**Spherical drifting float: product brief**

**Who needs it and why**
An integrator is equipping one coastal research site. It needs a ball-shaped underwater float that drifts freely with the water, sets its own depth, logs depth and temperature, and comes back up to be used again.

**Volume and cost**
- 6 a year.
- A premium instrument: dependable sealing comes before price.

**Size and handling**
- Fits a transport case 280 mm square and 390 mm high inside.
- 10 kg at most, for one person to lift.
- Stands upright unaided on a deck tilted by 10 degrees.
- Survives a 150 N sideways snag where it touches the deck.

**Performance**
- Works from the surface to 100 m; each unit passes a 15 bar proof test.
- Can be trimmed for site water of 1,020 to 1,030 kg/m³ without opening the hull.
- Once trimmed, hovers in water up to 4 kg/m³ lighter or heavier.
- Sinks and rises at 0.1 m/s or more in water of its trimmed density.
- Goes from heaviest to lightest within 90 seconds.
- Runs for 8 hours with 10 full dives.
- Surfaces by itself on a timer, low battery, excess depth or a seep.

**Environment**
- Hours in sea water at a time, rinsed after each dive.

**Must work with**
- The site's hydrophones: 30 kHz, heard at 500 m.
- The site's charging and data lead: 8-pin wet-mate connector with a 3/4-16 UNF bulkhead thread.
- Switching on and charging with the hull shut; a full charge within 16 hours.

**Who makes it**
- A small machine shop that also buys in cut sheet and printed parts.
- No money for moulds or dies.
- One fitter assembles and services each float with hand tools.

The designer's answer:

**How much volume the float must change**

A float that hovers weighs exactly what it displaces, so size and mass are one choice. A 280 mm ball would fill the case, but it displaces 11.5 litres and would have to weigh 11.8 kg. I take 250 mm. With its fittings it displaces about 8.29 litres, so it has to weigh about 8.5 kg.

Hovering in water 4 kg/m³ off the trim takes 4 x 8.29 = 33 g of buoyancy each way. Moving at 0.1 m/s takes less. With a drag coefficient of 0.5 on 0.049 m², the force is 0.13 N, or 13 g. Hovering therefore sets the size.

I can pump oil to an outside bladder or push a piston out of the hull. The bladder needs a high-pressure pump, a valve and a reservoir, and the bladder itself is soft and exposed. A piston is turned work, which this shop does well, and its position gives the volume directly.

A 30 mm bore with 75 mm of stroke gives 53 cm³, only 27 g each way, and misses the target. A 60 mm bore would need just 30 mm of stroke, but the sea would push on it with 2,840 N at 100 m. I choose 38 mm and 75 mm: 85 cm³, or 43.6 g each way. The sea's push is 1,134 mm² x 1.005 MPa = 1,140 N at 100 m, and 1,700 N at the proof pressure.

**Fitting the drive inside the ball**

The piston runs down the polar axis and out through the bottom, where its weight helps the float stay upright. Above it come a nut, a Tr10x2 screw and the bearings. The bearings end 43 mm under the ceiling, so a 48 mm stepper with its coupling does not fit on top. On a direct drive its 0.2 N m would push with under 200 N anyway.

The motor therefore hangs beside the screw, 54 mm off, and drives it through 17 and 163 teeth of module 0.6. At 29% efficiency through screw and gears, the thrust is 0.2 N m x 9.59 x 2π / 2 mm x 0.289 = 1,740 N. That is 1.5 times the push at 100 m. At 1 mm/s the motor turns at 288 rpm and a full stroke takes 75 s. The screw's lead angle is 4 degrees, below its friction angle, so it holds without a brake or holding current.

Two 7000 A angular contact bearings carry the thrust into a milled aluminium bridge. Four lines of hexagon posts tie the bridge to the hull floor. At the drive's 2,500 N peak each line carries 625 N, which is 55 MPa in its 3.8 mm thread relief, before preload; the tightening torque is still to be set. An 8 mm guide rod through the crosshead stops the piston from turning. The nut floats 0.5 mm sideways under shoulder screws, so a screw slightly out of line does not load the seals. The sleeve still takes the side reaction to the guide rod, 93 N at the drive's peak.

Screw, pinion and guide rod are turned in 303 stainless, and the pinion is hobbed. The nut is phosphor bronze. The wheel is aluminium, turned, broached and hobbed. The acetal crosshead is milled and faced, because its thickness sets the nut's end play.

**Keeping the sea out of a moving joint**

The piston is a 22 mm rod of 316 stainless carrying an acetal sleeve of 37.8 mm. The sleeve slides in a hard-anodised aluminium gland and carries two sliding O-rings; two static ones seal it on the rod. Its square lower edge scrapes the bore ahead of the seals. At full out the sleeve is flush with the gland's mouth, so no air pocket stays there at launch. The rod runs on 29 mm below the sleeve.

In a bare aluminium bore the moving seals would rely on grease and the rinse alone, which is too little where dependable sealing comes before price. The gland's hard coat is 0.05 mm thick, and half of that grows outward. The shop therefore machines the bore 0.05 mm wider and the spigot 0.05 mm slimmer than their finished diameters, and polishes the bore after coating.

**Hull**

A 5 mm shell of 316 stainless would weigh about 7.5 kg and leave 1 kg for everything else. In 6061 aluminium it weighs about 2.5 kg. Stress at 15 bar is only 1.5 x 125 / (2 x 5) = 19 MPa, so pressure does not set the wall. The float needs mass anyway, and 5 mm turns without trouble. At six a year both halves are turned from billet and then milled.

The halves meet at the equator on a face seal, inside twelve M4 screws. The sea presses the joint shut. The screws squeeze the seal and hold against inside pressure, which a relief valve limits to 0.3 bar, or about 100 N a screw. The floor is 18 mm thick because blind threads enter it from both sides. A separate turned cap carries connector and sensor, so both are fitted on the bench.

**Weight that can be adjusted from outside**

A brass ring under the hull brings the float to neutral and lowers its centre of mass. Up to twenty 0.5 mm brass washers hang under the ring's web, each worth just under 7 g in the sea. Ten is the normal number, which leaves about 66 g either way, or 8 kg/m³.

Brass touching aluminium in sea water would eat the hull. An acetal spacer separates them, and laminate sleeves keep the ring off the legs. Four windows in the spacer let trapped air out.

Four 316 legs pass through the ring, clamp it with their collars and guard the piston's end. A 150 N snag acts 24.5 mm below the collar. The legs swell from 5 to 6 mm toward it, which holds the stress below the collar to about 180 MPa; drawn bar yields at 310 or more.

**Power, leads and electronics**

Ten nickel-metal hydride C cells give 12 V and 5 Ah. Lithium would be lighter, but I would only replace the saved weight with brass. The packs sit low in printed nylon cradles under a laser-cut chassis, set back 20 mm to balance the motor. Foam pads and sheet lids hold them, and each lid carries a circuit board.

Connector, depth sensor, 30 kHz transducer, relief valve and limit switches are bought. A magnet at the hull works a latching reed switch. Every lead ends in a keyed plug. No lead moves with the piston, and the cap's two leads have service loops, so the upper shell lifts 90 mm before it is unplugged.

**Building and servicing it**

Gland, bottom fittings and lower posts go into the lower shell first, then the chassis and upper posts. The drive is built on the bench and lowered in as one unit, piston first. Wheel, guard, packs, lids and plugs follow. Both limit switches are set from above the rim, against the actual stops. Packs and boards come out with the drive in place. Ring, legs and trim go on after the hull is closed.

**Check against the brief**

- Case: met, 250 mm across (limit 280) and 347 mm high (limit 390) over the bare connector pins.
- Mass: met, 8.52 kg estimated, of 10 kg.
- Standing at 10 degrees: met on paper, about 12 degrees with the estimated centre of mass.
- Snag of 150 N: to be tested. The free end of the leg reaches 180 MPa, but the preload in its M5 thread must also keep the collar seated as the acetal spacer creeps. The thread's bending has to be worked out first.
- 100 m and 15 bar: to be tested. The sums hold for the round shell and, at 100 m, for the drive. At 15 bar its 1,740 N leaves 40 N for seal friction, so moving the piston there isn't shown until that friction is measured. The flat floor and the seals are to be proved on each float.
- Trim range: about 8 kg/m³ either way, of which the site needs 5. That leaves 25 g for errors in mass and volume, so it is met only if each ring is turned to suit its weighed float. The parts list still lacks the second ten washers.
- Hovering: met, 5.3 kg/m³ either way against 4, less up to 0.4 for the nearest whole washer.
- Speed: 0.18 m/s calculated, to be tested, since legs and fittings add drag. In water 4 kg/m³ off the trim only 10 g is left one way, and the float slows to about 0.09 m/s.
- Change of buoyancy: met, 75 s of 90 s.
- Endurance: met on paper. Twenty strokes take 20 x 75 s x 1.3 A = 0.5 Ah, the computer 0.5 Ah and a continuous pinger under 1 Ah, of 5 Ah.
- Charging: met on paper, 14 hours at most at 0.5 A through the 8-pin connector, with the valve's plug out. The controller's software must hold the charge switch shut.
- Switching on: to be tested, since the magnet must reach nearly 30 mm.
- Hydrophones at 500 m: to be tested; the transducer gets 0.66 to 0.93 W.
- Surfacing by itself: to be tested. Sensors and drive are there to push the piston out on timer, battery, depth or a seep, but the controller's software is still to be written. I fit no drop weight, so a flooded float or a dead drive is lost. This stays open: add one, or ask the buyer about that loss.
- Logging: to be tested; the sensor reads depth and temperature, but this software is unwritten too.
- Making: met, no made part needs a mould or die. Assembly with hand tools is to be tried; bearings and clinch nuts need a hand press.
- Cost: not costed.

Other weak spots remain. On the surface, 44 g of lift raises little more than the top fittings out of the water, and there is no light or radio; one must be added, or the buyer asked how the float will be found. The thrust rating needs a screw friction of 0.15 or less, so the grease is renewed each season. The pinion loads the motor shaft with about 27 N at 100 m, 16 mm from the motor's face, close to what such motors usually allow; at the drive's full rating it is about 42 N, which is more. The shaft needs an outer bearing, or a motor rated for that load. Steel screws and legs sit in bare aluminium, which relies on sealant, isolating paste and the rinse; a salt-water trial must show before release whether the shells need anodising. The gland's bore still needs its grease and the rinse, and its hard-anodising adds an outside process to the cost of each float.

design.py (build123d, millimetres) builds the pieces and their assembly, and ends with product, the parts list, where each made piece names the folder of its shop programs. Its other words: bodies: what moves as one, the first standing still; joins: how the copies of a body hold; joints: a tree, each at 0 in the pose drawn; stops: copies that meet at the end of a range; couples: gears, screws, belts and cables; followers: pushed along until they touch; cables: drawn only; order: each copy with the way it comes from, and how far; show: about six seconds of the product at work; yearly: how many are made in a year; spec: the ratings, loads, sizes and flows of such a product; drives: what moves each axis; tools: tool points with their payload; balances: it walks, flies, swims or balances. Part 1 of 2:

FILE: design.py
"""Spherical drifting float: a stepper pushes a piston out of a sealed ball, and so sets the depth at which it drifts."""
import math

from build123d import *


# Heights named _Z count from the centre of the sphere, which stands CENTRE over the floor.
CENTRE = 172
BASE = (Align.CENTER, Align.CENTER, Align.MIN)
HANG = (Align.CENTER, Align.CENTER, Align.MAX)
PITCH = {2: 0.4, 3: 0.5, 4: 0.7, 5: 0.8, 8: 1.25}  # ISO 261 coarse threads
CLEAR = {2: 2.4, 3: 3.4, 4: 4.5, 5: 5.5}  # ISO 273 clearance holes
SPIGOT_PLAY = 0.05  # H8/f7, off the shaft
SLIP_PLAY = 0.03  # H7/g6, off the shaft
CORD, CORD_DEPTH, CORD_WIDTH = 2.62, 2.05, 3.6  # AS568 100-series O-rings and their static grooves

# Hull
HULL_R = 125
WALL = 5
INNER_R = HULL_R - WALL
SEAM_BREAK = 0.4
SEAM_R = math.sqrt(HULL_R**2 - SEAM_BREAK**2)
SEAM_LINE_Z, SEAM_LINE_W, SEAM_LINE_DEPTH = -3, 0.9, 0.4
SEAM_SCREWS, SEAM_CIRCLE = 12, 242
POCKET_D, POCKET_Z = 8, 14
SEAM_TAP = 8
LIP_D, LIP_BORE, LIP_H = 216, 210, 5
SEAM_RING_BORE, SEAM_CORD = 221.84, 3.53  # AS568-269
GROOVE_D, GROOVE_W, GROOVE_DEPTH = 222, 4.7, 2.7
BELT_D, BELT_Z, UPPER_FLANGE_Z = 226, 18, 8  # the thick belt behind the pockets
LOWER_FLANGE_Z, LOWER_BELT_D, LOWER_BELT_Z = -6, 234, -21
BOSS_D, BOSS_Z, BOSS_BLEND = 152, -106, 2
FLOOR_Z = -88  # leaves 5 mm of metal or more over every drill point
GUTTER_Z, GUTTER_INNER_D, GUTTER_OUTER_D = -92, 102, 152  # round the thick middle of the floor; seepage runs into it
FLOOR_TAP = 9.8

# Top cap and its fittings
CAP_D, CAP_H, CAP_Z = 86, 7, 117
CAP_FOOT_D, CAP_FOOT_H, CAP_BLEND = 88, 0.3, 3  # the rim flares into the ball
CAP_SPIGOT_D, CAP_SPIGOT_H, CAP_GROOVE_AT = 78, 10, -5.5
CAP_RING_BORE = 72.69  # AS568-150
CEILING_Z, HATCH_D = 102, 56
CAP_SCREWS, CAP_CIRCLE, CAP_TAP = 6, 66, 8.5
CONNECTOR_X, CONNECTOR_D, CONNECTOR_H = -18.5, 39, 18
NOSE_D, NOSE_FROM, NOSE_TO = 32, 21, 33
PINS, PIN_CIRCLE, PIN_TURN, SLEEVE_D, SLEEVE_H, PIN_D = 8, 18.5, -20, 3.8, 8, 2.4
PIN_H = 10
CONNECTOR_THREAD, CONNECTOR_PITCH, CONNECTOR_STEM = 19.05, 25.4 / 16, 25  # 3/4-16 UNF
CONNECTOR_NUT_AF, CONNECTOR_NUT_H, CONNECTOR_NUT_ROOM = 25.4, 6, 31  # its lock nut, and the notch for it in the hatch
SENSOR_X, SENSOR_D, SENSOR_COLLAR, SENSOR_AF, SENSOR_HEX_FROM, SENSOR_HEX_TO = 20.5, 22, 12, 23, 4, 10
STEM_D, STEM_BEAD, STEM_TO = 12, 20, 28.5
PORT_THREAD, PORT_PITCH, PORT_STEM = 10, 1, 21  # M10x1; the stems in the floor are long enough for a lock nut
FACE_CORD, FACE_DEPTH, FACE_WIDTH = 1.5, 1.15, 2.1  # face seals under the fittings
CONNECTOR_RING_BORE, PORT_RING_BORE = 26, 14

# Ballast, trim, legs and the fittings under the boss
RING_D, RING_H = 100, 30
RING_BORE = 77  # makes the float neutral at mid-stroke with half of its trim washers on
WEB_BORE, WEB_H = 55, 6  # in the middle of the ring; the trim washers hang under it
WEB_AT = (RING_H - WEB_H) / 2
RING_HOLE = 7  # for insulating sleeves, which keep the brass off the legs
SPACER_D, SPACER_H, SPACER_PILOT, SPACER_PLAY = 98, 7, 3, 0.3  # keeps the brass off the aluminium
VENT_W, VENT_H, VENT_ANGLES = 30, 5, (45, 135)  # four windows between the legs, by which the air leaves the ring at launch
RING_Z = BOSS_Z - SPACER_H - RING_H
TRIM_D, TRIM_T, TRIM_WASHERS, TRIM_SCREWS, TRIM_CIRCLE = 73, 0.5, 10, 3, 64
TRIM_Z = RING_Z + WEB_AT - TRIM_WASHERS * TRIM_T
LEGS, LEG_CIRCLE, LEG_D, LEG_COLLAR_AF, LEG_COLLAR_H, LEG_WASHER_D, LEG_WASHER_T = 4, 88, 5, 8, 2.5, 10, 1
LEG_FOOT = CENTRE + RING_Z - 2 * LEG_WASHER_T - LEG_COLLAR_H
LEG_ROOT_D, LEG_ROOT_H = 6, 10  # the foot swells toward its collar
LEG_LENGTH, LEG_THREAD, LEG_TAP = 75, 12, 10.3
PORT_R, PINGER_ANGLE, PINGER_D, PINGER_H = 63, -55, 22, 4
PINGER_AF = 20
VALVE_ANGLE, VALVE_AF, VALVE_HEX_H, VALVE_PLUG_D, VALVE_H, VALVE_BORE = PINGER_ANGLE + 180, 19, 5, 14, 12, 5

# Piston and gland
PISTON_D, TIP_Z, TIP_LEAD = 22, -170, 1.5
STROKE, BORE_D = 75, 38  # the piston's sleeve sweeps 85 cm3 in the gland's bore
ROD_PLAY, SLEEVE_PLAY = 0.06, 0.2  # the rod in the sleeve, and the sleeve in the bore
GLAND_D, GLAND_TOP_Z = 46, -47
SKIRT_D, MOUTH_Z = 42, RING_Z + 2  # the gland's lower end stays inside the ballast ring
GLAND_FLANGE_D, GLAND_FLANGE_H, GLAND_GROOVE_AT = 72, 8, 7
GLAND_SCREWS, GLAND_CIRCLE = 6, 63
GLAND_RING_BORE, PISTON_RING_BORE, ROD_RING_BORE = 40.94, 32.99, 17.12  # AS568-130, -125 and -115
SEALS_Z, SLIDING_DEPTH = (MOUTH_Z + 5, MOUTH_Z + 11), 2.2  # the grooves in rod and sleeve; the sleeve's are deeper, as their rings slide
SEAL_LEAD, SEAL_LEAD_H = 1.5, 2  # the cones that take those rings in, on the diameter and along the bore
KEEPER_D, KEEPER_W, KEEPER_T, KEEPER_SLOT, SLEEVE_END_PLAY = 21, 2.2, 1.2, 1.3, 0.4  # the sleeve's spiral retaining ring, in a DIN 471 groove
KEEPER_Z = MOUTH_Z - SLEEVE_END_PLAY - KEEPER_T
FLANGE_H, FLANGE_SCREWS, FLANGE_CIRCLE = 6, 4, 27  # piston and nut alike
FLANGE_D, PISTON_FLANGE_D = 38, 36  # the nut's, and the piston's, which enters the bore
PISTON_BORE, PISTON_DEPTH = 12, 90
PISTON_LENGTH = GLAND_TOP_Z - TIP_Z
SLEEVE_LENGTH = GLAND_TOP_Z - FLANGE_H - MOUTH_Z
CROSSHEAD_Z, CROSSHEAD_D, CROSSHEAD_H, CROSSHEAD_W, CROSSHEAD_REACH = GLAND_TOP_Z, GLAND_D, 6, 18, 59  # lands on the gland's rim at full out
NUT_Z, NUT_D, NUT_PILOT = CROSSHEAD_Z + CROSSHEAD_H, 16, 10
SHANK_D, SHANK_H, SHANK_HEAD_D, SHANK_HEAD_H, SHANK_THREAD = 4, 8, 7, 3, 5  # the shoulder screws that keep crosshead and nut on the piston
NUT_FLOAT, NUT_END_PLAY = 0.5, 0.1  # the nut floats under their heads and follows the screw, so that it puts no side load on sleeve and seals
NUT_SINK_D, NUT_SINK = SHANK_HEAD_D + 2 * NUT_FLOAT, CROSSHEAD_H + FLANGE_H - SHANK_H + NUT_END_PLAY
CROSSHEAD_HOLE = 4.1
GUIDE_X, GUIDE_D, GUIDE_END_D, GUIDE_END_H, GUIDE_SLOT = -30, 8, 6, 5, 8.2

# Lead screw Tr10x2 (ISO 2904), bearings and gears
SCREW_D, LEAD, THREAD_DEPTH, FLANK, GROOVE_ROOT = 10, 2, 1.25, 15, 0.6
NUT_BORE, NUT_ROOT = SCREW_D - LEAD, 0.7
SCREW_END_Z, RELIEF_D, RELIEF_W, COLLAR_D, COLLAR_H, TIP_CHAMFER = -60, 7.2, 4, 14, 2.5, 1.4
BEARING_D, BEARING_W, JOURNAL_D, JOURNAL_PRESS = 26, 8, 10, 0.009  # 7000 angular contact bearings, face to face, on a ground m5 journal (+0.006 to +0.012)
COVER_Z, COVER_H, COVER_D, COVER_BORE, COVER_CIRCLE, COVER_SINK_D = NUT_Z + FLANGE_H + STROKE, 3, 44, 21, 34, 6.9
COVER_TAP = 8
BEARING_Z = COVER_Z + COVER_H
MODULE, PINION_TEETH, WHEEL_TEETH, BACKLASH = 0.6, 17, 163, 0.04
MOTOR_X = MODULE * (PINION_TEETH + WHEEL_TEETH) / 2
WHEEL_Z, WHEEL_HUB_D, WHEEL_HUB_H, WHEEL_W = BEARING_Z + 2 * BEARING_W, 20, 10, 8
WHEEL_NOSE_D, WHEEL_NOSE_H, WHEEL_HOLES, WHEEL_HOLE_D, WHEEL_HOLE_CIRCLE = 15, 1, 6, 20, 54
WHEEL_TOP_Z = WHEEL_Z + WHEEL_HUB_H + WHEEL_W
KEY, KEY_LENGTH, KEY_Z, KEY_SUNK, HUB_KEYWAY = 3, 12, 68, 1.8, 6.4  # DIN 6885 A 3x3
STUD_D, STUD_LENGTH, STUD_RELIEF_D, STUD_RELIEF_W = 8, 13, 6.2, 2
JOURNAL_TO, STUD_FROM = 2 * BEARING_W - 0.5, WHEEL_TOP_Z - BEARING_Z - 0.5  # over the collar
PINION_Z, PINION_W, PINION_BORE, SET_SCREW_AT = 62, 16, 5.02, 3  # toothed from end to end; its set screw lies under the wheel
MOTOR_W, MOTOR_H, MOTOR_HOLES, MOTOR_PILOT, SHAFT_D, SHAFT_H, SHAFT_FLAT = 42.3, 48, 31, 22, 5, 24, 2  # NEMA 17

# Frame
POST_AT, POST_AF, POST_H, POST_STUD, POST_TAP = 24, 10, 71, 8.5, 11
POST_SPIGOT_D, POST_SPIGOT_H, POST_PLAY, POST_RELIEF_D, POST_RELIEF_W = 8, 2.5, 0.1, 3.8, 2
CHASSIS_Z, CHASSIS_T, CHASSIS_D = FLOOR_Z + POST_H, 3, 200
DECK_Z = CHASSIS_Z + CHASSIS_T
WELL_D, WELL_REACH, WELL_W = 50, 75, 28
BRIDGE_Z, BRIDGE_T, HOUSING_D, SHOULDER_D = DECK_Z + POST_H, 6, COVER_D, 22
BRIDGE_TOP_Z = BRIDGE_Z + BRIDGE_T
GUIDE_LENGTH = BRIDGE_Z - FLOOR_Z - 0.2  # between its shoulders
TAIL_X, LEAD_IN = -61, 0.6  # the bridge's end face, and the chamfers that find posts and guide rod
BRIDGE_OUTLINE, BRIDGE_CORNER = [(TAIL_X, 13), (-30, 32), (30, 32), (42, 23), (79, 23)], 7  # one half
GUARD_R, GUARD_NOSE_R, GUARD_H, GUARD_WALL, GUARD_DOME_D, GUARD_DOME_H = 52.5, 15, 21, 2, 24, 30
GUARD_EARS, GUARD_EAR_D, GUARD_EAR_H = [(-56.5, 0), (73.5, 0)], 8, 3
BRACKET_T, BRACKET_W, BRACKET_END_Z, BRACKET_TOP_Z, BRACKET_CORNER = 2, 24, -63, 68, 2
BRACKET_X, BRACKET_SCREW_Z = TAIL_X - BRACKET_T, BRIDGE_Z + BRIDGE_T / 2
BRACKET_SCREWS_Y, BRACKET_TAP, BRACKET_TRAVEL = (-6, 6), 7.5, 5
SWITCH_L, SWITCH_T, SWITCH_HOLES, SWITCH_BACK, SWITCH_FRONT, SWITCH_PINS = 19.8, 6.4, 9.5, 2.9, 6.6, 3.5  # subminiature
SWITCH_SPACER = 2  # room between bracket and crosshead
PLUNGER_Y, PLUNGER_PRESSED, PLUNGER_TRAVEL = 2.5, 8, 0.8  # set in the slots to trip 0.4 before the stops
OUT_SWITCH_Z = CROSSHEAD_Z - PLUNGER_PRESSED
IN_SWITCH_Z = NUT_Z + STROKE + PLUNGER_PRESSED
BRACKET_SLOTS = [(y, BRACKET_SCREW_Z, CLEAR[3]) for y in BRACKET_SCREWS_Y] + [(side * SWITCH_HOLES / 2, IN_SWITCH_Z, CLEAR[2]) for side in (-1, 1)]
BRACKET_HOLES = [(side * SWITCH_HOLES / 2, OUT_SWITCH_Z) for side in (-1, 1)]

# Batteries, boards and what else the chassis carries
CELL_D, CELL_H = 26.2, 50  # the largest IEC C size
CELL_ROW = CELL_D * math.sin(math.radians(60))
CELLS = [(-CELL_D, 0), (0, 0), (CELL_D, 0), (CELL_D / 2, CELL_ROW), (-CELL_D / 2, CELL_ROW)]
PACK_X, PACK_Y = -20, 47  # set back to balance the motor
CRADLE_PLAY, CRADLE_WALL, PAD_T, PAD_SQUEEZED, PAD_HOLE = 0.6, 2.2, 6, 4, 16
STRAP_AT, STRAP_L, STRAP_W, STRAP_H, STRAP_T, STRAP_ROOM = (0, 9), 28, 10, 3.5, 0.5, 1  # the pack's pull strap, over its centre of mass
CELL_ROOM = CELL_D / 2 + CRADLE_PLAY
PACK_TOP_Z = DECK_Z - PAD_SQUEEZED
CRADLE_EARS, CRADLE_EAR_D, CRADLE_EAR_H = [(-44, 0), (44, 0), (0, 40.5)], 9, 10
BOARD_L, BOARD_W, BOARD_T, BOARD_CORNER, BOARD_Y = 84, 50, 1.6, 3, 61
BOARD_HOLES, BOARD_HOLE_D = [(x, y) for x in (-38, 38) for y in (-21, 21)], 3.2
LID_T, LID_R, LID_FROM_X, LID_TO_X, LID_FROM_Y, LID_CORNER = 3, 98, -72, 52.5, 31, 4  # shuts a pack in and carries a board
LID_HOLES, LID_HEAD_HOLE = [(-64, 36), (-55, 74), (47.5, 44)], 7
STANDOFF_D, STANDOFF_H = 4.2, 10
BOARD_Z = DECK_Z + STANDOFF_H
XH_PITCH, XH_H, XH_MATED, XH_GRIP = 2.5, 7, 9.8, 0.04  # JST XH
# Only the packs have three ways, so that a live lead fits no other socket; they are alike and in series, and either may take either place.
POWER_SOCKETS = {"pack A": (3, -26, 19), "pack B": (3, -35, 8), "switch": (2, -35, -8),  # ways, x, y
                 "motor": (4, 22, 19), "pinger": (2, 35, -8), "link": (8, 16, -19)}
COMPUTER_SOCKETS = {"link": (8, 16, 19), "bulkhead": (6, -18, 19), "sensor": (4, 22, -19),
                    "in switch": (2, -26, -19), "out switch": (2, -35, -6), "leak": (2, 35, 8)}
GROMMET_D, GROMMET_BORE, GROMMET_LIP = 10, 7, 1.5
PACK_LEAD, PINGER_LEAD, LEAK_LEAD = (PACK_X - CELL_D, PACK_Y), (62, -62), (62, 62)  # the grommets
CLIP_BASE, CLIP_T, CLIP_RISE, CLIP_BORE, CLIP_W = 12, 1.5, 4, 4.5, 6
BRACKET_CLIP_Y, BRACKET_CLIPS_Z, CEILING_CLIP_Y, MOTOR_CLIP_Z = 6, (-38, 0), 44, 35
REED_R, REED_ANGLE, REED_L, REED_W, REED_H, REED_FLANGE_T, REED_HOLES = 92, 200, 23, 14, 6, 3, 14  # at the rim, where a magnet reaches it through the hull
DESICCANT_AT, DESICCANT_D, DESICCANT_H, DESICCANT_STUD = (78, 33), 26, 28, 6
CLINCH_D, LARGE_CLINCH_D = 4.2, 6.4  # M3 and M5
LEAK_ANGLE, LEAK_L, LEAK_W, LEAK_H = 10, 20, 8, 3  # in the gutter, on the side where the float hangs lowest


def ring_of(count, circle, start=0):
    """Evenly spaced places on a bolt circle."""
    return [(circle / 2 * math.cos(a), circle / 2 * math.sin(a)) for a in (math.radians(start + 360 * k / count) for k in range(count))]


def square_of(half, x=0):
    return [(x + i * half, j * half) for i, j in ((1, 1), (-1, 1), (-1, -1), (1, -1))]


SEAM_PLACES = ring_of(SEAM_SCREWS, SEAM_CIRCLE)
CAP_PLACES = ring_of(CAP_SCREWS, CAP_CIRCLE, 30)
GLAND_PLACES = ring_of(GLAND_SCREWS, GLAND_CIRCLE, 30)
LEG_PLACES = ring_of(LEGS, LEG_CIRCLE)
FLANGE_PLACES = ring_of(FLANGE_SCREWS, FLANGE_CIRCLE, 45)
COVER_PLACES = ring_of(4, COVER_CIRCLE)
PIN_PLACES = ring_of(PINS, PIN_CIRCLE, PIN_TURN)
POST_PLACES = square_of(POST_AT)
MOTOR_PLACES = square_of(MOTOR_HOLES / 2, MOTOR_X)
TRIM_PLACES = ring_of(TRIM_SCREWS, TRIM_CIRCLE, 45)
PINGER_AT, VALVE_AT, LEAK_AT = (ring_of(1, 2 * PORT_R, angle)[0] for angle in (PINGER_ANGLE, VALVE_ANGLE, LEAK_ANGLE))
LEAK_SEAT = Location(LEAK_AT, LEAK_ANGLE + 90)
CRADLE_PLACES = [(PACK_X + side * x, side * (PACK_Y + y)) for side in (-1, 1) for x, y in CRADLE_EARS]
STANDOFF_PLACES = [(x, side * BOARD_Y + y) for side in (-1, 1) for x, y in BOARD_HOLES]
LID_PLACES = [(x, side * y) for side in (-1, 1) for x, y in LID_HOLES]
PACK_SEATS = [Location((PACK_X, -PACK_Y), 180), Location((PACK_X, PACK_Y))]
REED_SEAT = Location(ring_of(1, 2 * REED_R, REED_ANGLE)[0], REED_ANGLE + 90)
REED_EYES = [(side * REED_HOLES / 2, REED_W / 4) for side in (-1, 1)]
REED_PLACES = [tuple((REED_SEAT * Pos(*eye)).position)[:2] for eye in REED_EYES]
CHASSIS_HOLES = [("for the posts", POST_SPIGOT_D + 0.2, POST_PLACES), ("for the cradles", CLEAR[3], CRADLE_PLACES), ("for the grommets", GROMMET_D, [PINGER_LEAD, LEAK_LEAD])]
CHASSIS_CLINCH_HOLES = [(CLINCH_D, LID_PLACES + REED_PLACES), (LARGE_CLINCH_D, [DESICCANT_AT])]
LID_CUT_HOLES = [("for the screws", CLEAR[3], LID_HOLES), ("for the cradle screws' heads", LID_HEAD_HOLE, CRADLE_PLACES[len(CRADLE_EARS):]), ("for the grommet", GROMMET_D, [PACK_LEAD])]
LID_STANDOFFS = STANDOFF_PLACES[len(BOARD_HOLES):]


def across(radius, known):
    """The other coordinate of a point on a circle about the centre."""
    return math.sqrt(radius**2 - known**2)


def half_section(*corners):
    """The half section of a round piece, from (diameter, height) corners."""
    with BuildSketch(Plane.XZ) as section:
        Polygon(*[(d / 2, z) for d, z in corners], align=None)
    return section.sketch


def band(inner, outer, low, high):
    """The section of a ring or a groove."""
    return half_section((inner, low), (outer, low), (outer, high), (inner, high))


def rims(builder, *places):
    """The circular edges about the axis at each (diameter, height)."""
    return [e for e in builder.edges().filter_by(GeomType.CIRCLE)
            if any(abs(2 * e.radius - d) < 0.005 and (e.arc_center - Vector(0, 0, z)).length < 0.005 for d, z in places)]


def on_face(z, places, down=False):
    """Places on a face at that height which looks up, or down."""
    return Locations(*[Location((x, y, z), (180 * down, 0, 0)) for x, y in places])


def tapped(d, depth):
    """A blind thread, drilled on by a pitch and a half."""
    CounterBoreHole((d - PITCH[d]) / 2, d / 2, depth, depth + 1.5 * PITCH[d])


def lead_in(d, size):
    """The chamfer at a hole's mouth."""
    Cone(d / 2, d / 2 + size, size, align=HANG, mode=Mode.SUBTRACT)


def thread_groove(root_d, root_w, mouth_d, z):
    """One turn of a trapezoidal groove, whose middle passes +X at height z."""
    mouth_w = root_w + abs(mouth_d - root_d) * math.tan(math.radians(FLANK))
    section = half_section((root_d, z - root_w / 2), (mouth_d, z - mouth_w / 2), (mouth_d, z + mouth_w / 2), (root_d, z + root_w / 2))
    with BuildPart() as turn:
        with BuildLine() as path:
            Helix(LEAD, LEAD, root_d / 2, center=(0, 0, z))
        sweep(section, path.line, is_frenet=True)
    return turn.part


def gear_outline(teeth):
    """Involute teeth of 20 degrees, with one tooth on +X."""
    pitch_r, pressure = MODULE * teeth / 2, math.radians(20)
    base_r, tip_r, root_r = pitch_r * math.cos(pressure), pitch_r + MODULE, pitch_r - 1.25 * MODULE
    start_r = max(base_r, root_r)

    def flank(r, side, k):
        lean = math.acos(min(base_r / r, 1))
        half = (math.pi * MODULE / 2 - BACKLASH) / (2 * pitch_r) + math.tan(pressure) - pressure - math.tan(lean) + lean
        turn = 2 * math.pi * k / teeth + side * half
        return r * math.cos(turn), r * math.sin(turn)

    radii = [start_r + (tip_r - start_r) * (i / 4) ** 1.5 for i in range(5)]
    with BuildSketch() as outline:
        with BuildLine():
            for k in range(teeth):
                for side in (-1, 1):
                    Spline(*[flank(r, side, k) for r in radii])
                    if root_r < start_r:
                        Line(flank(root_r, side, k), flank(start_r, side, k))
                RadiusArc(flank(tip_r, -1, k), flank(tip_r, 1, k), -tip_r)
                RadiusArc(flank(root_r, 1, k), flank(root_r, -1, k + 1), -root_r)
        make_face()
    return outline.sketch


def pack_outline(margin):
    """The outline of the five cells, that far out from their centres."""
    with BuildSketch() as outline:
        Polygon(CELLS[0], *CELLS[2:], align=None)
        offset(amount=margin)
    return outline.sketch


# ---------------------------------------------------------------- hull


def make_upper_shell():
    belt_top, ceiling_r, seat_z = across(INNER_R, BELT_D / 2), across(INNER_R, CEILING_Z), CAP_Z - CAP_SPIGOT_H
    flat_r = across(HULL_R, CAP_Z)
    with BuildPart() as shell:
        with BuildSketch(Plane.XZ):
            with BuildLine():
                RadiusArc((SEAM_R, SEAM_BREAK), (flat_r, CAP_Z), -HULL_R)
                Polyline((flat_r, CAP_Z), (CAP_SPIGOT_D / 2, CAP_Z), (CAP_SPIGOT_D / 2, seat_z), (HATCH_D / 2, seat_z), (HATCH_D / 2, CEILING_Z), (ceiling_r, CEILING_Z))
                RadiusArc((ceiling_r, CEILING_Z), (BELT_D / 2, belt_top), INNER_R)
                Polyline((BELT_D / 2, belt_top), (BELT_D / 2, BELT_Z), (LIP_D / 2, UPPER_FLANGE_Z), (LIP_D / 2, 0), (HULL_R - SEAM_BREAK, 0), (SEAM_R, SEAM_BREAK))
            make_face()
        revolve(axis=Axis.Z)
        chamfer(rims(shell, (LIP_D, 0), (HATCH_D, CEILING_Z), (HATCH_D, seat_z)), 0.5)
        chamfer(rims(shell, (CAP_SPIGOT_D, CAP_Z)), 1)
        with on_face(POCKET_Z, SEAM_PLACES):
            Cylinder(POCKET_D / 2, HULL_R, align=BASE, mode=Mode.SUBTRACT)
            Hole(CLEAR[4] / 2, POCKET_Z)
        with on_face(seat_z, CAP_PLACES):
            Hole(CLEAR[4] / 2, seat_z - CEILING_Z)
        with on_face(CEILING_Z, [(CONNECTOR_X, 0)]):
            Cylinder(CONNECTOR_NUT_ROOM / 2, seat_z - CEILING_Z, align=BASE, mode=Mode.SUBTRACT)
    return shell.part


def make_lower_shell():
    boss_top, floor_r, belt_end = -across(HULL_R, BOSS_D / 2), across(INNER_R, FLOOR_Z), -across(INNER_R, LOWER_BELT_D / 2)
    lip_d = LIP_D - 2 * SPIGOT_PLAY
    with BuildPart() as shell:
        with BuildSketch(Plane.XZ):
            with BuildLine():
                RadiusArc((SEAM_R, -SEAM_BREAK), (BOSS_D / 2, boss_top), HULL_R)
                Polyline((BOSS_D / 2, boss_top), (BOSS_D / 2, BOSS_Z), (GLAND_D / 2, BOSS_Z), (GLAND_D / 2, FLOOR_Z), (floor_r, FLOOR_Z))
                RadiusArc((floor_r, FLOOR_Z), (LOWER_BELT_D / 2, belt_end), -INNER_R)
                Polyline((LOWER_BELT_D / 2, belt_end), (LOWER_BELT_D / 2, LOWER_BELT_Z), (LIP_BORE / 2, LOWER_FLANGE_Z), (LIP_BORE / 2, LIP_H),
                         (lip_d / 2, LIP_H), (lip_d / 2, 0), (HULL_R - SEAM_BREAK, 0), (SEAM_R, -SEAM_BREAK))
            make_face()
        revolve(axis=Axis.Z)
        fillet(rims(shell, (BOSS_D, boss_top)), BOSS_BLEND)
        chamfer(rims(shell, (BOSS_D, BOSS_Z), (GLAND_D, FLOOR_Z), (LIP_BORE, LIP_H)), 0.5)
        chamfer(rims(shell, (lip_d, LIP_H), (GLAND_D, BOSS_Z)), 1)
        revolve(band(2 * (HULL_R - SEAM_LINE_DEPTH), 2 * HULL_R + 2, SEAM_LINE_Z - SEAM_LINE_W, SEAM_LINE_Z), Axis.Z, mode=Mode.SUBTRACT)
        revolve(band(GROOVE_D, GROOVE_D + 2 * GROOVE_W, -GROOVE_DEPTH, 0), Axis.Z, mode=Mode.SUBTRACT)
        revolve(band(GUTTER_INNER_D, GUTTER_OUTER_D, GUTTER_Z, FLOOR_Z), Axis.Z, mode=Mode.SUBTRACT)
        with on_face(0, SEAM_PLACES):
            tapped(4, SEAM_TAP)
        with on_face(FLOOR_Z, POST_PLACES):
            tapped(5, FLOOR_TAP)
        with on_face(FLOOR_Z, [(GUIDE_X, 0)]):
            CounterBoreHole(GUIDE_END_D / 2 - 0.1, GUIDE_END_D / 2, GUIDE_END_H + 1, GUIDE_END_H + 2)
            lead_in(GUIDE_END_D, LEAD_IN / 2)
        with on_face(BOSS_Z, GLAND_PLACES, down=True):
            tapped(4, FLOOR_TAP)
        with on_face(BOSS_Z, LEG_PLACES, down=True):
            tapped(5, LEG_TAP)
        with on_face(BOSS_Z, [PINGER_AT, VALVE_AT], down=True):
            Hole(PORT_THREAD / 2, GUTTER_Z - BOSS_Z)
    return shell.part


def make_top_cap():
    spigot_d, flare_top = CAP_SPIGOT_D - SPIGOT_PLAY, CAP_FOOT_H + across(CAP_BLEND, CAP_BLEND - (CAP_FOOT_D - CAP_D) / 2)
    with BuildPart() as cap:
        with BuildSketch(Plane.XZ):
            with BuildLine():
                Polyline((CAP_D / 2, flare_top), (CAP_D / 2, CAP_H), (0, CAP_H), (0, 0), (CAP_FOOT_D / 2, 0), (CAP_FOOT_D / 2, CAP_FOOT_H))
                RadiusArc((CAP_FOOT_D / 2, CAP_FOOT_H), (CAP_D / 2, flare_top), CAP_BLEND)
            make_face()
        revolve(axis=Axis.Z)
        Cylinder(spigot_d / 2, CAP_SPIGOT_H, align=HANG)
        chamfer(rims(cap, (CAP_D, CAP_H), (spigot_d, -CAP_SPIGOT_H)), 0.6)
        revolve(band(CAP_SPIGOT_D - 2 * CORD_DEPTH, CAP_SPIGOT_D, CAP_GROOVE_AT - CORD_WIDTH / 2, CAP_GROOVE_AT + CORD_WIDTH / 2), Axis.Z, mode=Mode.SUBTRACT)
        with Locations((CONNECTOR_X, 0)):
            Hole(CONNECTOR_THREAD / 2)
        with Locations((SENSOR_X, 0)):
            Hole(PORT_THREAD / 2)
        with on_face(-CAP_SPIGOT_H, CAP_PLACES, down=True):
            tapped(4, CAP_TAP)
    return cap.part


def make_ballast_ring():
    with BuildPart() as ring:
        revolve(band(RING_BORE, RING_D, 0, RING_H), Axis.Z)
        revolve(band(WEB_BORE, RING_BORE, WEB_AT, WEB_AT + WEB_H), Axis.Z)
        chamfer(rims(ring, (RING_BORE, 0), (RING_D, 0), (RING_D, RING_H), (RING_BORE, RING_H), (WEB_BORE, WEB_AT), (WEB_BORE, WEB_AT + WEB_H)), 0.5)
        with Locations(*LEG_PLACES):
            Hole(RING_HOLE / 2)
        with Locations(*TRIM_PLACES):
            Hole(4 / 2)
    return ring.part


def make_trim_washer():
    with BuildPart() as washer:
        revolve(band(WEB_BORE, TRIM_D, 0, TRIM_T), Axis.Z)
        with Locations(*TRIM_PLACES):
            Hole(CLEAR[4] / 2)
    return washer.part


def make_leg():
    """A pin whose collar clamps the ring. A push of 150 N on its foot gives 180 MPa at most; 316 yields at 205 when annealed, and at 310 or more as drawn bar."""
    with BuildPart() as leg:
        revolve(half_section((0, 0), (LEG_D, 0), (LEG_D, LEG_FOOT - LEG_ROOT_H), (LEG_ROOT_D, LEG_FOOT), (LEG_D, LEG_FOOT), (LEG_D, LEG_LENGTH), (0, LEG_LENGTH)), Axis.Z)
        with BuildSketch(Plane.XY.offset(LEG_FOOT)):
            RegularPolygon(LEG_COLLAR_AF / 2, 6, major_radius=False)
        extrude(amount=LEG_COLLAR_H)
        chamfer(rims(leg, (LEG_D, 0), (LEG_D, LEG_LENGTH)), 0.6)
    return leg.part


def make_ring_spacer():
    """Its vents cross pilot and body; their roof lies above the ring, and runs level from the gland to the open sea."""
    bore, pilot_d = GLAND_FLANGE_D + SPACER_PLAY, RING_BORE - SPACER_PLAY
    with BuildPart() as spacer:
        revolve(half_section((bore, -SPACER_PILOT), (pilot_d, -SPACER_PILOT), (pilot_d, 0), (SPACER_D, 0), (SPACER_D, SPACER_H), (bore, SPACER_H)), Axis.Z)
        chamfer(rims(spacer, (pilot_d, -SPACER_PILOT), (bore, SPACER_H)), 0.5)
        with BuildSketch(Plane.XY.offset(VENT_H)):
            for angle in VENT_ANGLES:
                Rectangle(RING_D, VENT_W, rotation=angle)
        extrude(amount=-VENT_H - SPACER_PILOT, mode=Mode.SUBTRACT)
        with Locations(*LEG_PLACES):
            Hole(CLEAR[5] / 2)
    return spacer.part


# ---------------------------------------------------------------- gland and piston


def cord_groove(root_d, z):
    """The section of an outside O-ring groove, whose middle is at height z."""
    return band(root_d, root_d + 2 * CORD, z - CORD_WIDTH / 2, z + CORD_WIDTH / 2)


def make_gland():
    """The cylinder in which the piston's sleeve runs, open to the sea below and to the hull above. Its sizes are those over the hard coat,
    which adds 0.025 to each face: before coating, the bore is 0.05 wider and the spigot 0.05 slimmer."""
    body_d, top, mouth = GLAND_D - SPIGOT_PLAY, GLAND_TOP_Z - BOSS_Z, MOUTH_Z - BOSS_Z
    with BuildPart() as gland:
        revolve(half_section((BORE_D, mouth), (SKIRT_D, mouth), (SKIRT_D, -GLAND_FLANGE_H), (GLAND_FLANGE_D, -GLAND_FLANGE_H), (GLAND_FLANGE_D, 0),
                             (body_d, 0), (body_d, top), (BORE_D + SEAL_LEAD, top), (BORE_D, top - SEAL_LEAD_H)), Axis.Z)
        chamfer(rims(gland, (body_d, top)), 1)
        chamfer(rims(gland, (GLAND_FLANGE_D, -GLAND_FLANGE_H), (SKIRT_D, mouth), (BORE_D, mouth)), 0.5)
        revolve(cord_groove(GLAND_D - 2 * CORD_DEPTH, GLAND_GROOVE_AT), Axis.Z, mode=Mode.SUBTRACT)
        with Locations(*GLAND_PLACES):
            Hole(CLEAR[4] / 2)
    return gland.part


def make_piston_sleeve():
    """The piston's body and its bearing in the bore, which its square lower edge scrapes ahead of the seals. The sea presses it against the
    piston's flange. At full out it is flush with the gland's mouth, so that no air stays in the bore at launch."""
    outside = BORE_D - SLEEVE_PLAY
    with BuildPart() as sleeve:
        revolve(half_section((PISTON_D, 0), (outside, 0), (outside, SLEEVE_LENGTH), (PISTON_D + SEAL_LEAD, SLEEVE_LENGTH), (PISTON_D, SLEEVE_LENGTH - SEAL_LEAD_H)), Axis.Z)
        chamfer(rims(sleeve, (outside, SLEEVE_LENGTH), (PISTON_D, 0)), 0.5)
        for z in SEALS_Z:
            revolve(cord_groove(BORE_D - 2 * SLIDING_DEPTH, z - MOUTH_Z), Axis.Z, mode=Mode.SUBTRACT)
    return sleeve.part


def make_piston():
    rod_d, under, keeper = PISTON_D - ROD_PLAY, PISTON_LENGTH - FLANGE_H, KEEPER_Z - TIP_Z
    with BuildPart() as piston:
        revolve(half_section((0, 0), (rod_d - TIP_LEAD, 0), (rod_d, TIP_LEAD), (rod_d, under), (PISTON_FLANGE_D, under), (PISTON_FLANGE_D, PISTON_LENGTH), (0, PISTON_LENGTH)), Axis.Z)
        with Locations((0, 0, PISTON_LENGTH)):
            CounterBoreHole(PISTON_BORE / 2, NUT_D / 2, NUT_PILOT - CROSSHEAD_H + 1, PISTON_DEPTH)
        chamfer(rims(piston, (NUT_D, PISTON_LENGTH), (PISTON_FLANGE_D, PISTON_LENGTH)), 0.5)
        for z in SEALS_Z:
            revolve(cord_groove(PISTON_D - 2 * CORD_DEPTH, z - TIP_Z), Axis.Z, mode=Mode.SUBTRACT)
        revolve(band(KEEPER_D, PISTON_D, keeper, keeper + KEEPER_SLOT), Axis.Z, mode=Mode.SUBTRACT)
        with Locations(*FLANGE_PLACES):
            Hole(3 / 2)
    return piston.part


def make_crosshead():
    with BuildPart() as crosshead:
        with BuildSketch() as outline:
            Circle(CROSSHEAD_D / 2)
            Rectangle(CROSSHEAD_REACH, CROSSHEAD_W, align=(Align.MAX, Align.CENTER))
            fillet(outline.vertices().group_by(Axis.X)[1], 6)
            fillet(outline.vertices().group_by(Axis.X)[0], 2)
            Circle(NUT_D / 2, mode=Mode.SUBTRACT)
            with Locations((GUIDE_X, 0)):
                SlotOverall(GUIDE_SLOT + 2, GUIDE_SLOT, mode=Mode.SUBTRACT)
            with Locations(*FLANGE_PLACES):
                Circle(CROSSHEAD_HOLE / 2, mode=Mode.SUBTRACT)
        extrude(amount=CROSSHEAD_H)
    return crosshead.part


def make_drive_nut():
    pilot_d = NUT_D - 2 * NUT_FLOAT
    first = -NUT_PILOT - (NUT_Z - NUT_PILOT - BEARING_Z - LEAD / 2) % LEAD  # its groove takes the screw's ridge
    with BuildPart() as nut:
        revolve(half_section((NUT_BORE, -NUT_PILOT), (pilot_d, -NUT_PILOT), (pilot_d, 0), (FLANGE_D, 0), (FLANGE_D, FLANGE_H), (NUT_BORE, FLANGE_H)), Axis.Z)
        chamfer(rims(nut, (pilot_d, -NUT_PILOT), (FLANGE_D, FLANGE_H), (NUT_BORE, FLANGE_H), (NUT_BORE, -NUT_PILOT)), 0.5)
        groove = thread_groove(NUT_BORE + 2 * THREAD_DEPTH, NUT_ROOT, NUT_BORE - 0.2, first)
        for k in range(-1, (NUT_PILOT + FLANGE_H) // LEAD + 1):
            add(Pos(0, 0, k * LEAD) * groove, mode=Mode.SUBTRACT)
        with on_face(FLANGE_H, FLANGE_PLACES):
            CounterBoreHole(SHANK_D / 2 + NUT_FLOAT, NUT_SINK_D / 2, NUT_SINK, FLANGE_H)
    return nut.part


def make_guide_rod():
    length, end_d = GUIDE_LENGTH, GUIDE_END_D - SLIP_PLAY
    with BuildPart() as rod:
        Cylinder(GUIDE_D / 2, length, align=BASE)
        with Locations((0, 0, length / 2)):
            Cylinder(end_d / 2, length + 2 * GUIDE_END_H)
        chamfer(rims(rod, (end_d, -GUIDE_END_H), (end_d, length + GUIDE_END_H), (GUIDE_D, 0), (GUIDE_D, length)), 0.4)
    return rod.part


# ---------------------------------------------------------------- drive


def make_lead_screw():
    tip, runout = SCREW_END_Z - BEARING_Z, -COLLAR_H - RELIEF_W
    journal_d, seat_d, top = JOURNAL_D + JOURNAL_PRESS, JOURNAL_D - SLIP_PLAY, STUD_FROM + STUD_LENGTH
    with BuildPart() as screw:
        revolve(half_section((0, tip), (RELIEF_D, tip), (SCREW_D, tip + TIP_CHAMFER), (SCREW_D, runout), (RELIEF_D, runout), (RELIEF_D, -COLLAR_H), (COLLAR_D, -COLLAR_H),
                             (COLLAR_D, 0), (journal_d, 0), (journal_d, JOURNAL_TO), (seat_d, JOURNAL_TO + 0.5), (seat_d, STUD_FROM), (STUD_RELIEF_D, STUD_FROM),
                             (STUD_RELIEF_D, STUD_FROM + STUD_RELIEF_W), (STUD_D, STUD_FROM + STUD_RELIEF_W), (STUD_D, top), (0, top)), Axis.Z)
        chamfer(rims(screw, (seat_d, STUD_FROM)), 0.4)
        chamfer(rims(screw, (STUD_D, top)), 0.8)
        with BuildSketch(Plane.YZ.offset(JOURNAL_D / 2 - KEY_SUNK)):
            with Locations((0, KEY_Z - BEARING_Z)):
                SlotOverall(KEY_LENGTH, KEY, rotation=90)
        extrude(amount=KEY, mode=Mode.SUBTRACT)
        groove = thread_groove(SCREW_D - 2 * THREAD_DEPTH, GROOVE_ROOT, SCREW_D + 0.2, 0)
        for k in range(math.floor(tip / LEAD), math.ceil(runout / LEAD) + 1):
            add(Pos(0, 0, k * LEAD) * groove, mode=Mode.SUBTRACT)
    return screw.part


def make_gear_wheel():
    with BuildPart() as wheel:
        revolve(half_section((JOURNAL_D, 0), (WHEEL_NOSE_D, 0), (WHEEL_NOSE_D, WHEEL_NOSE_H), (WHEEL_HUB_D, WHEEL_NOSE_H), (WHEEL_HUB_D, WHEEL_HUB_H), (JOURNAL_D, WHEEL_HUB_H)), Axis.Z)
        extrude(Pos(0, 0, WHEEL_HUB_H) * gear_outline(WHEEL_TEETH), WHEEL_W)
        Hole(JOURNAL_D / 2)
        chamfer(rims(wheel, (JOURNAL_D, 0)), 0.4)
        Box(HUB_KEYWAY, KEY, WHEEL_HUB_H + WHEEL_W, align=(Align.MIN, Align.CENTER, Align.MIN), mode=Mode.SUBTRACT)
        with PolarLocations(WHEEL_HOLE_CIRCLE / 2, WHEEL_HOLES):
            Hole(WHEEL_HOLE_D / 2)
    return wheel.part


def make_pinion():
    with BuildPart() as pinion:
        extrude(gear_outline(PINION_TEETH), PINION_W)
        Hole(PINION_BORE / 2)
        chamfer(rims(pinion, (PINION_BORE, 0)), 0.3)
        with BuildSketch(Plane.YZ):
            with Locations((0, SET_SCREW_AT)):
                Circle(3 / 2)
        extrude(amount=MODULE * PINION_TEETH, mode=Mode.SUBTRACT)
    return pinion.part


def bridge_outline():
    with BuildSketch() as outline:
        Polygon(*[(x, -y) for x, y in BRIDGE_OUTLINE], *BRIDGE_OUTLINE[::-1], align=None)
        fillet(outline.vertices(), BRIDGE_CORNER)
    return outline.sketch


def make_bridge():
    mouth = BEARING_Z - BRIDGE_Z
    with BuildPart() as bridge:
        extrude(bridge_outline(), BRIDGE_T)
        Cylinder(HOUSING_D / 2, -mouth, align=HANG)
        with on_face(mouth, [(0, 0)], down=True):
            CounterBoreHole(SHOULDER_D / 2, BEARING_D / 2, 2 * BEARING_W)
        chamfer(rims(bridge, (BEARING_D, mouth)), 0.4)
        with on_face(mouth, COVER_PLACES, down=True):
            tapped(3, COVER_TAP)
        with on_face(0, POST_PLACES, down=True):
            CounterBoreHole(CLEAR[5] / 2, POST_SPIGOT_D / 2, POST_SPIGOT_H + 0.2)
            lead_in(POST_SPIGOT_D, LEAD_IN / 2)
        with Locations((MOTOR_X, 0)):
            Hole((MOTOR_PILOT + SPIGOT_PLAY) / 2)
        with Locations(*MOTOR_PLACES):
            Hole(CLEAR[3] / 2)
        with Locations(*[Location((TAIL_X, y, BRACKET_SCREW_Z - BRIDGE_Z), (0, -90, 0)) for y in BRACKET_SCREWS_Y]):
            tapped(3, BRACKET_TAP)
        with on_face(0, [(GUIDE_X, 0)], down=True):
            Hole(GUIDE_END_D / 2, BRIDGE_T)
            lead_in(GUIDE_END_D, LEAD_IN)
        with Locations(*GUARD_EARS):
            Hole(3 / 2)
    return bridge.part


def make_bearing_cover():
    with BuildPart() as cover:
        revolve(band(COVER_BORE, COVER_D, 0, COVER_H), Axis.Z)
        with on_face(0, COVER_PLACES, down=True):
            CounterSinkHole(CLEAR[3] / 2, COVER_SINK_D / 2, counter_sink_angle=90)  # for ISO 10642
    return cover.part


def make_post():
    spigot_d, top = POST_SPIGOT_D - POST_PLAY, POST_H + POST_SPIGOT_H
    with BuildPart() as post:
        with BuildSketch():
            RegularPolygon(POST_AF / 2, 6, major_radius=False)
        extrude(amount=POST_H)
        revolve(half_section((0, -POST_STUD), (POST_RELIEF_D, -POST_STUD), (5, 0.6 - POST_STUD), (5, -POST_RELIEF_W), (POST_RELIEF_D, -POST_RELIEF_W), (POST_RELIEF_D, 0), (0, 0)), Axis.Z)
        Cylinder(spigot_d / 2, top, align=BASE)
        chamfer(rims(post, (spigot_d, top)), 0.4)
        with Locations((0, 0, top)):
            tapped(5, POST_TAP)
    return post.part


def make_gear_guard():
    def outline(inset):
        wheel_r, nose_r = GUARD_R - inset, GUARD_NOSE_R - inset
        lean = math.acos((wheel_r - nose_r) / MOTOR_X)
        a, b = (wheel_r * math.cos(lean), wheel_r * math.sin(lean)), (MOTOR_X + nose_r * math.cos(lean), nose_r * math.sin(lean))
        with BuildSketch() as sketch:
            with BuildLine():
                ThreePointArc(a, (-wheel_r, 0), (a[0], -a[1]))
                Line((a[0], -a[1]), (b[0], -b[1]))
                ThreePointArc((b[0], -b[1]), (MOTOR_X + nose_r, 0), b)
                Line(b, a)
            make_face()
        return sketch.sketch

    with BuildPart() as guard:
        extrude(outline(0), GUARD_H, dir=(0, 0, 1))
        fillet(guard.edges().group_by(Axis.Z)[-1], GUARD_WALL)
        Cylinder(GUARD_DOME_D / 2, GUARD_DOME_H, align=BASE)
        fillet(rims(guard, (GUARD_DOME_D, GUARD_DOME_H)), GUARD_WALL)
        with BuildSketch():
            SlotCenterPoint(((GUARD_EARS[0][0] + GUARD_EARS[1][0]) / 2, 0), GUARD_EARS[1], GUARD_EAR_D)
        extrude(amount=GUARD_EAR_H)
        extrude(outline(GUARD_WALL), GUARD_H - GUARD_WALL, dir=(0, 0, 1), mode=Mode.SUBTRACT)
        Cylinder(GUARD_DOME_D / 2 - GUARD_WALL, GUARD_DOME_H - GUARD_WALL, align=BASE, mode=Mode.SUBTRACT)
        with Locations(*GUARD_EARS):
            Hole(CLEAR[3] / 2)
    return guard.part

def make_switch_bracket():
    """A strip on the bridge's end face. Sliding it sets the lower switch, and the upper one is then set in its own slots: all four screws stand
    over the rim of the open hull, so that both switches are set with the drive in place, each against its real stop."""
    with BuildPart() as bracket:
        with BuildSketch():
            with Locations((0, BRACKET_END_Z)):
                RectangleRounded(BRACKET_W, BRACKET_TOP_Z - BRACKET_END_Z, BRACKET_CORNER, align=(Align.CENTER, Align.MIN))
            for y, z, width in BRACKET_SLOTS:
                with Locations((y, z)):
                    SlotCenterToCenter(BRACKET_TRAVEL, width, rotation=90, mode=Mode.SUBTRACT)
        extrude(amount=BRACKET_T)
        with Locations(*BRACKET_HOLES):
            Hole(CLEAR[2] / 2)
    return bracket.part


# ---------------------------------------------------------------- chassis


def well_outline():
    """The opening in the chassis for crosshead and switch bracket."""
    with BuildSketch() as well:
        Circle(WELL_D / 2)
        Rectangle(WELL_REACH, WELL_W, align=(Align.MAX, Align.CENTER))
        fillet(well.vertices().filter_by_position(Axis.X, -WELL_REACH, 0), 3)
    return well.sketch


def make_chassis():
    with BuildPart() as chassis:
        Cylinder(CHASSIS_D / 2, CHASSIS_T, align=BASE)
        extrude(well_outline(), CHASSIS_T, mode=Mode.SUBTRACT)
        for seat in PACK_SEATS:
            extrude(seat * pack_outline(CELL_ROOM), CHASSIS_T, dir=(0, 0, 1), mode=Mode.SUBTRACT)
        for *_, d, places in CHASSIS_HOLES + CHASSIS_CLINCH_HOLES:
            with Locations(*places):
                Hole(d / 2)
    return chassis.part


def lid_outline():
    with BuildSketch() as outline:
        Circle(LID_R)
        with Locations((LID_FROM_X, LID_FROM_Y)):
            Rectangle(LID_TO_X - LID_FROM_X, LID_R, align=(Align.MIN, Align.MIN), mode=Mode.INTERSECT)
        fillet(outline.vertices(), LID_CORNER)
    return outline.sketch


def make_battery_lid():
    with BuildPart() as lid:
        extrude(lid_outline(), LID_T)
        for _, d, places in LID_CUT_HOLES:
            with Locations(*places):
                Hole(d / 2)
        with Locations(*LID_STANDOFFS):
            Hole(STANDOFF_D / 2)
    return lid.part


def make_cradle():
    room, depth = CELL_ROOM, CHASSIS_Z - PACK_TOP_Z + CELL_H
    with BuildPart() as cradle:
        extrude(pack_outline(room + CRADLE_WALL), depth + CRADLE_WALL, dir=(0, 0, -1))
        fillet(cradle.edges().group_by(Axis.Z)[0], CRADLE_WALL)
        with Locations(*CRADLE_EARS):
            Cylinder(CRADLE_EAR_D / 2, CRADLE_EAR_H, align=HANG)
            Hole(4 / 2, CRADLE_EAR_H)  # for M3 heat-set inserts
        extrude(pack_outline(room), depth, dir=(0, 0, -1), mode=Mode.SUBTRACT)
        with BuildSketch(Plane.XZ):
            with Locations((0, -depth / 2 - 2)):
                RectangleRounded(CELL_D - 4, depth / 2, 5)
        extrude(amount=2 * CELL_D, both=True, mode=Mode.SUBTRACT)
    return cradle.part


def strap_window():
    with BuildSketch() as window:
        with Locations(STRAP_AT):
            RectangleRounded(STRAP_L + 2 * STRAP_ROOM, STRAP_W + 2 * STRAP_ROOM, 2)
    return window.sketch


def make_foam_pad():
    with BuildPart() as pad:
        extrude(pack_outline(CELL_D / 2), PAD_T, dir=(0, 0, 1))
        with Locations(CELLS[0]):
            Hole(PAD_HOLE / 2)
        extrude(strap_window(), PAD_T, mode=Mode.SUBTRACT)
    return pad.part


def bare_board():
    with BuildPart() as board:
        with BuildSketch():
            RectangleRounded(BOARD_L, BOARD_W, BOARD_CORNER)
            with Locations(*BOARD_HOLES):
                Circle(BOARD_HOLE_D / 2, mode=Mode.SUBTRACT)
        extrude(amount=BOARD_T)
    return board.part


def make_power_board():
    return bare_board()


def make_computer_board():
    return bare_board()


# ---------------------------------------------------------------- bought units


def face_groove(bore):
    return band(bore, bore + 2 * FACE_WIDTH, 0, FACE_DEPTH)


def make_connector():
    with BuildPart() as connector:
        revolve(half_section((0, 0), (CONNECTOR_D, 0), (CONNECTOR_D, CONNECTOR_H), (NOSE_D + 2, NOSE_FROM), (NOSE_D, NOSE_FROM), (NOSE_D, NOSE_TO - 1), (NOSE_D - 2, NOSE_TO), (0, NOSE_TO)), Axis.Z)
        for k in range(4):  # the thread for the locking sleeve, drawn as rings
            z = NOSE_FROM + 1.5 + 2.5 * k
            revolve(half_section((NOSE_D + 0.4, z - 0.9), (NOSE_D + 0.4, z + 0.9), (NOSE_D - 1.4, z)), Axis.Z, mode=Mode.SUBTRACT)
        with on_face(NOSE_TO, PIN_PLACES):
            Cylinder(SLEEVE_D / 2, SLEEVE_H, align=BASE)
            add(make_connector_pin(), mode=Mode.SUBTRACT)
        Cylinder(CONNECTOR_THREAD / 2, CONNECTOR_STEM, align=HANG)
        revolve(face_groove(CONNECTOR_RING_BORE), Axis.Z, mode=Mode.SUBTRACT)
    return connector.part


def make_connector_pin():
    with BuildPart() as pin:
        Cylinder(PIN_D / 2, SLEEVE_H + PIN_H, align=BASE)
        fillet(rims(pin, (PIN_D, SLEEVE_H + PIN_H)), 1)
        Cylinder(SLEEVE_D / 2, 3, align=HANG)  # its foot, moulded in
    return pin.part


def make_sensor():
    with BuildPart() as sensor:
        with BuildSketch(Plane.XY.offset(SENSOR_HEX_FROM)):
            RegularPolygon(SENSOR_AF / 2, 6, major_radius=False)
        extrude(amount=SENSOR_HEX_TO - SENSOR_HEX_FROM)
        revolve(half_section((SENSOR_AF + 0.2, SENSOR_HEX_TO), (SENSOR_AF + 4, SENSOR_HEX_TO), (SENSOR_AF + 4, SENSOR_HEX_TO - 1.2)), Axis.Z, mode=Mode.SUBTRACT)
        revolve(half_section((0, 0), (SENSOR_D, 0), (SENSOR_D, SENSOR_COLLAR - 0.5), (SENSOR_D - 1, SENSOR_COLLAR), (STEM_D, SENSOR_COLLAR), (STEM_D, STEM_BEAD - 1),
                             (STEM_D + 1, STEM_BEAD), (STEM_D, STEM_BEAD + 1), (STEM_D, STEM_TO - 0.5), (STEM_D - 1, STEM_TO), (0, STEM_TO)), Axis.Z)
        Cylinder(PORT_THREAD / 2, CAP_H + CAP_SPIGOT_H, align=HANG)
        revolve(face_groove(PORT_RING_BORE), Axis.Z, mode=Mode.SUBTRACT)
        with Locations((0, 0, STEM_TO)):
            Hole(2.5, 6)  # the pressure port
    return sensor.part


def make_pinger():
    with BuildPart() as pinger:
        Cylinder(PINGER_D / 2, PINGER_H, align=BASE)
        fillet(rims(pinger, (PINGER_D, PINGER_H)), 1)
        Box(PINGER_D, PINGER_AF, PINGER_H, align=BASE, mode=Mode.INTERSECT)  # spanner flats
        Cylinder(PORT_THREAD / 2, PORT_STEM, align=HANG)
        revolve(face_groove(PORT_RING_BORE), Axis.Z, mode=Mode.SUBTRACT)
    return pinger.part


def make_relief_valve():
    with BuildPart() as valve:
        with BuildSketch():
            RegularPolygon(VALVE_AF / 2, 6, major_radius=False)
        extrude(amount=VALVE_HEX_H)
        Cylinder(VALVE_PLUG_D / 2, VALVE_H, align=BASE)
        chamfer(rims(valve, (VALVE_PLUG_D, VALVE_H)), 0.6)
        Cylinder(PORT_THREAD / 2, PORT_STEM, align=HANG)
        Cylinder(VALVE_BORE / 2, PORT_STEM, align=HANG, mode=Mode.SUBTRACT)  # up to the poppet, which is not drawn
        revolve(face_groove(PORT_RING_BORE), Axis.Z, mode=Mode.SUBTRACT)
        with Locations((0, 0, VALVE_H)):
            with PolarLocations(VALVE_PLUG_D / 4, 4):
                Hole(1, 2)  # the outlets
    return valve.part


def make_motor():
    with BuildPart() as motor:
        with BuildSketch() as frame:
            Rectangle(MOTOR_W, MOTOR_W)
            chamfer(frame.vertices(), 4)
        extrude(amount=-MOTOR_H)
        Cylinder(MOTOR_PILOT / 2, 2, align=BASE)
        with Locations((0, -MOTOR_W / 2, -MOTOR_H)):
            Box(16, 6, 8, align=(Align.CENTER, Align.MAX, Align.MIN))
        Hole(SHAFT_D / 2 + 0.03, MOTOR_H - 4)
        with Locations(*square_of(MOTOR_HOLES / 2)):
            Hole(3 / 2, 5)
    return motor.part


def make_motor_shaft():
    with BuildPart() as shaft:
        Cylinder(SHAFT_D / 2, SHAFT_H, align=BASE)
        Cylinder(SHAFT_D / 2, MOTOR_H - 4, align=HANG)
        chamfer(rims(shaft, (SHAFT_D, SHAFT_H)), 0.3)
        with Locations((SHAFT_FLAT, 0, 4)):
            Box(SHAFT_D, SHAFT_D, SHAFT_H, align=(Align.MIN, Align.CENTER, Align.MIN), mode=Mode.SUBTRACT)
    return shaft.part


def make_limit_switch():
    with BuildPart() as switch:
        with BuildSketch(Plane.YZ):
            with Locations((0, -SWITCH_BACK)):
                Rectangle(SWITCH_L, SWITCH_BACK + SWITCH_FRONT, align=(Align.CENTER, Align.MIN))
            with GridLocations(SWITCH_HOLES, 0, 2, 1):
                Circle(2.35 / 2, mode=Mode.SUBTRACT)
        extrude(amount=SWITCH_T)
        with Locations(*[(SWITCH_T / 2, y, -SWITCH_BACK) for y in (-8, 0, 8)]):
            Box(2.8, 0.5, SWITCH_PINS, align=HANG)
        with Locations((SWITCH_T / 2, PLUNGER_Y, PLUNGER_PRESSED - 4)):
            Box(3.1, 2.1, 4, align=BASE, mode=Mode.SUBTRACT)
    return switch.part


def make_plunger():
    with BuildPart() as plunger:
        Box(3, 2, 4, align=HANG)
        fillet(plunger.edges().group_by(Axis.Z)[-1].filter_by(Axis.X), 0.7)
    return plunger.part


def make_battery_pack():
    with BuildPart() as pack:
        extrude(pack_outline(CELL_D / 3), CELL_H, dir=(0, 0, 1))
        with Locations(*CELLS):
            Cylinder(CELL_D / 2, CELL_H, align=BASE)
        with Locations((*STRAP_AT, CELL_H)):  # the strap's ends run round the cells under the shrink wrap
            Box(STRAP_L, STRAP_W, STRAP_H, align=BASE)
            Box(STRAP_L - 2 * STRAP_T, STRAP_W, STRAP_H - STRAP_T, align=BASE, mode=Mode.SUBTRACT)
    return pack.part


def make_reed_switch():
    with BuildPart() as reed:
        Box(REED_L, REED_W, REED_FLANGE_T, align=BASE)
        Box(REED_L, REED_W / 2, REED_H, align=(Align.CENTER, Align.MAX, Align.MIN))
        fillet(reed.edges().group_by(Axis.Z)[-1].filter_by(Axis.X), 1)
        with Locations(*REED_EYES):
            Hole(CLEAR[3] / 2)
    return reed.part


def make_socket(ways):
    span = XH_PITCH * (ways - 1)
    with BuildPart() as socket:
        with Locations((0, -0.5, 0)):
            Box(span + 4.9, 5.75, XH_H, align=BASE)
        with Locations((0, -0.5, 2)):
            Box(span + 3.2, 4.1, XH_H, align=BASE, mode=Mode.SUBTRACT)
        with Locations((-span / 2, 2, 2), (span / 2, 2, 2)):  # the keyways
            Box(1.2, 2, XH_H, align=BASE, mode=Mode.SUBTRACT)
    return socket.part


def make_plug(ways):
    span = XH_PITCH * (ways - 1)
    with BuildPart() as plug:
        with Locations((0, -0.5, 2)):
            Box(span + 3.2 + XH_GRIP, 4.1 + XH_GRIP, XH_MATED - 2, align=BASE)
        with Locations((0, -0.5, XH_MATED)):
            Box(span + 4.8, 4.1, 1, align=HANG)
        with Locations((-span / 2, 1.8, 2), (span / 2, 1.8, 2)):  # the keys
            Box(1, 1, XH_MATED - 2, align=BASE)
    return plug.part


def make_grommet():
    lip_d, top = GROMMET_D + 4, CHASSIS_T + GROMMET_LIP
    with BuildPart() as grommet:
        revolve(band(GROMMET_BORE, lip_d, -GROMMET_LIP, top), Axis.Z)
        fillet(grommet.edges().filter_by(GeomType.CIRCLE), 0.7)
        revolve(band(GROMMET_D, lip_d, 0, CHASSIS_T), Axis.Z, mode=Mode.SUBTRACT)
    return grommet.part


def make_desiccant():
    with BuildPart() as can:
        Cylinder(DESICCANT_D / 2, DESICCANT_H, align=BASE)
        fillet(rims(can, (DESICCANT_D, DESICCANT_H)), 2)
        Cylinder(5 / 2, DESICCANT_STUD, align=HANG)
    return can.part
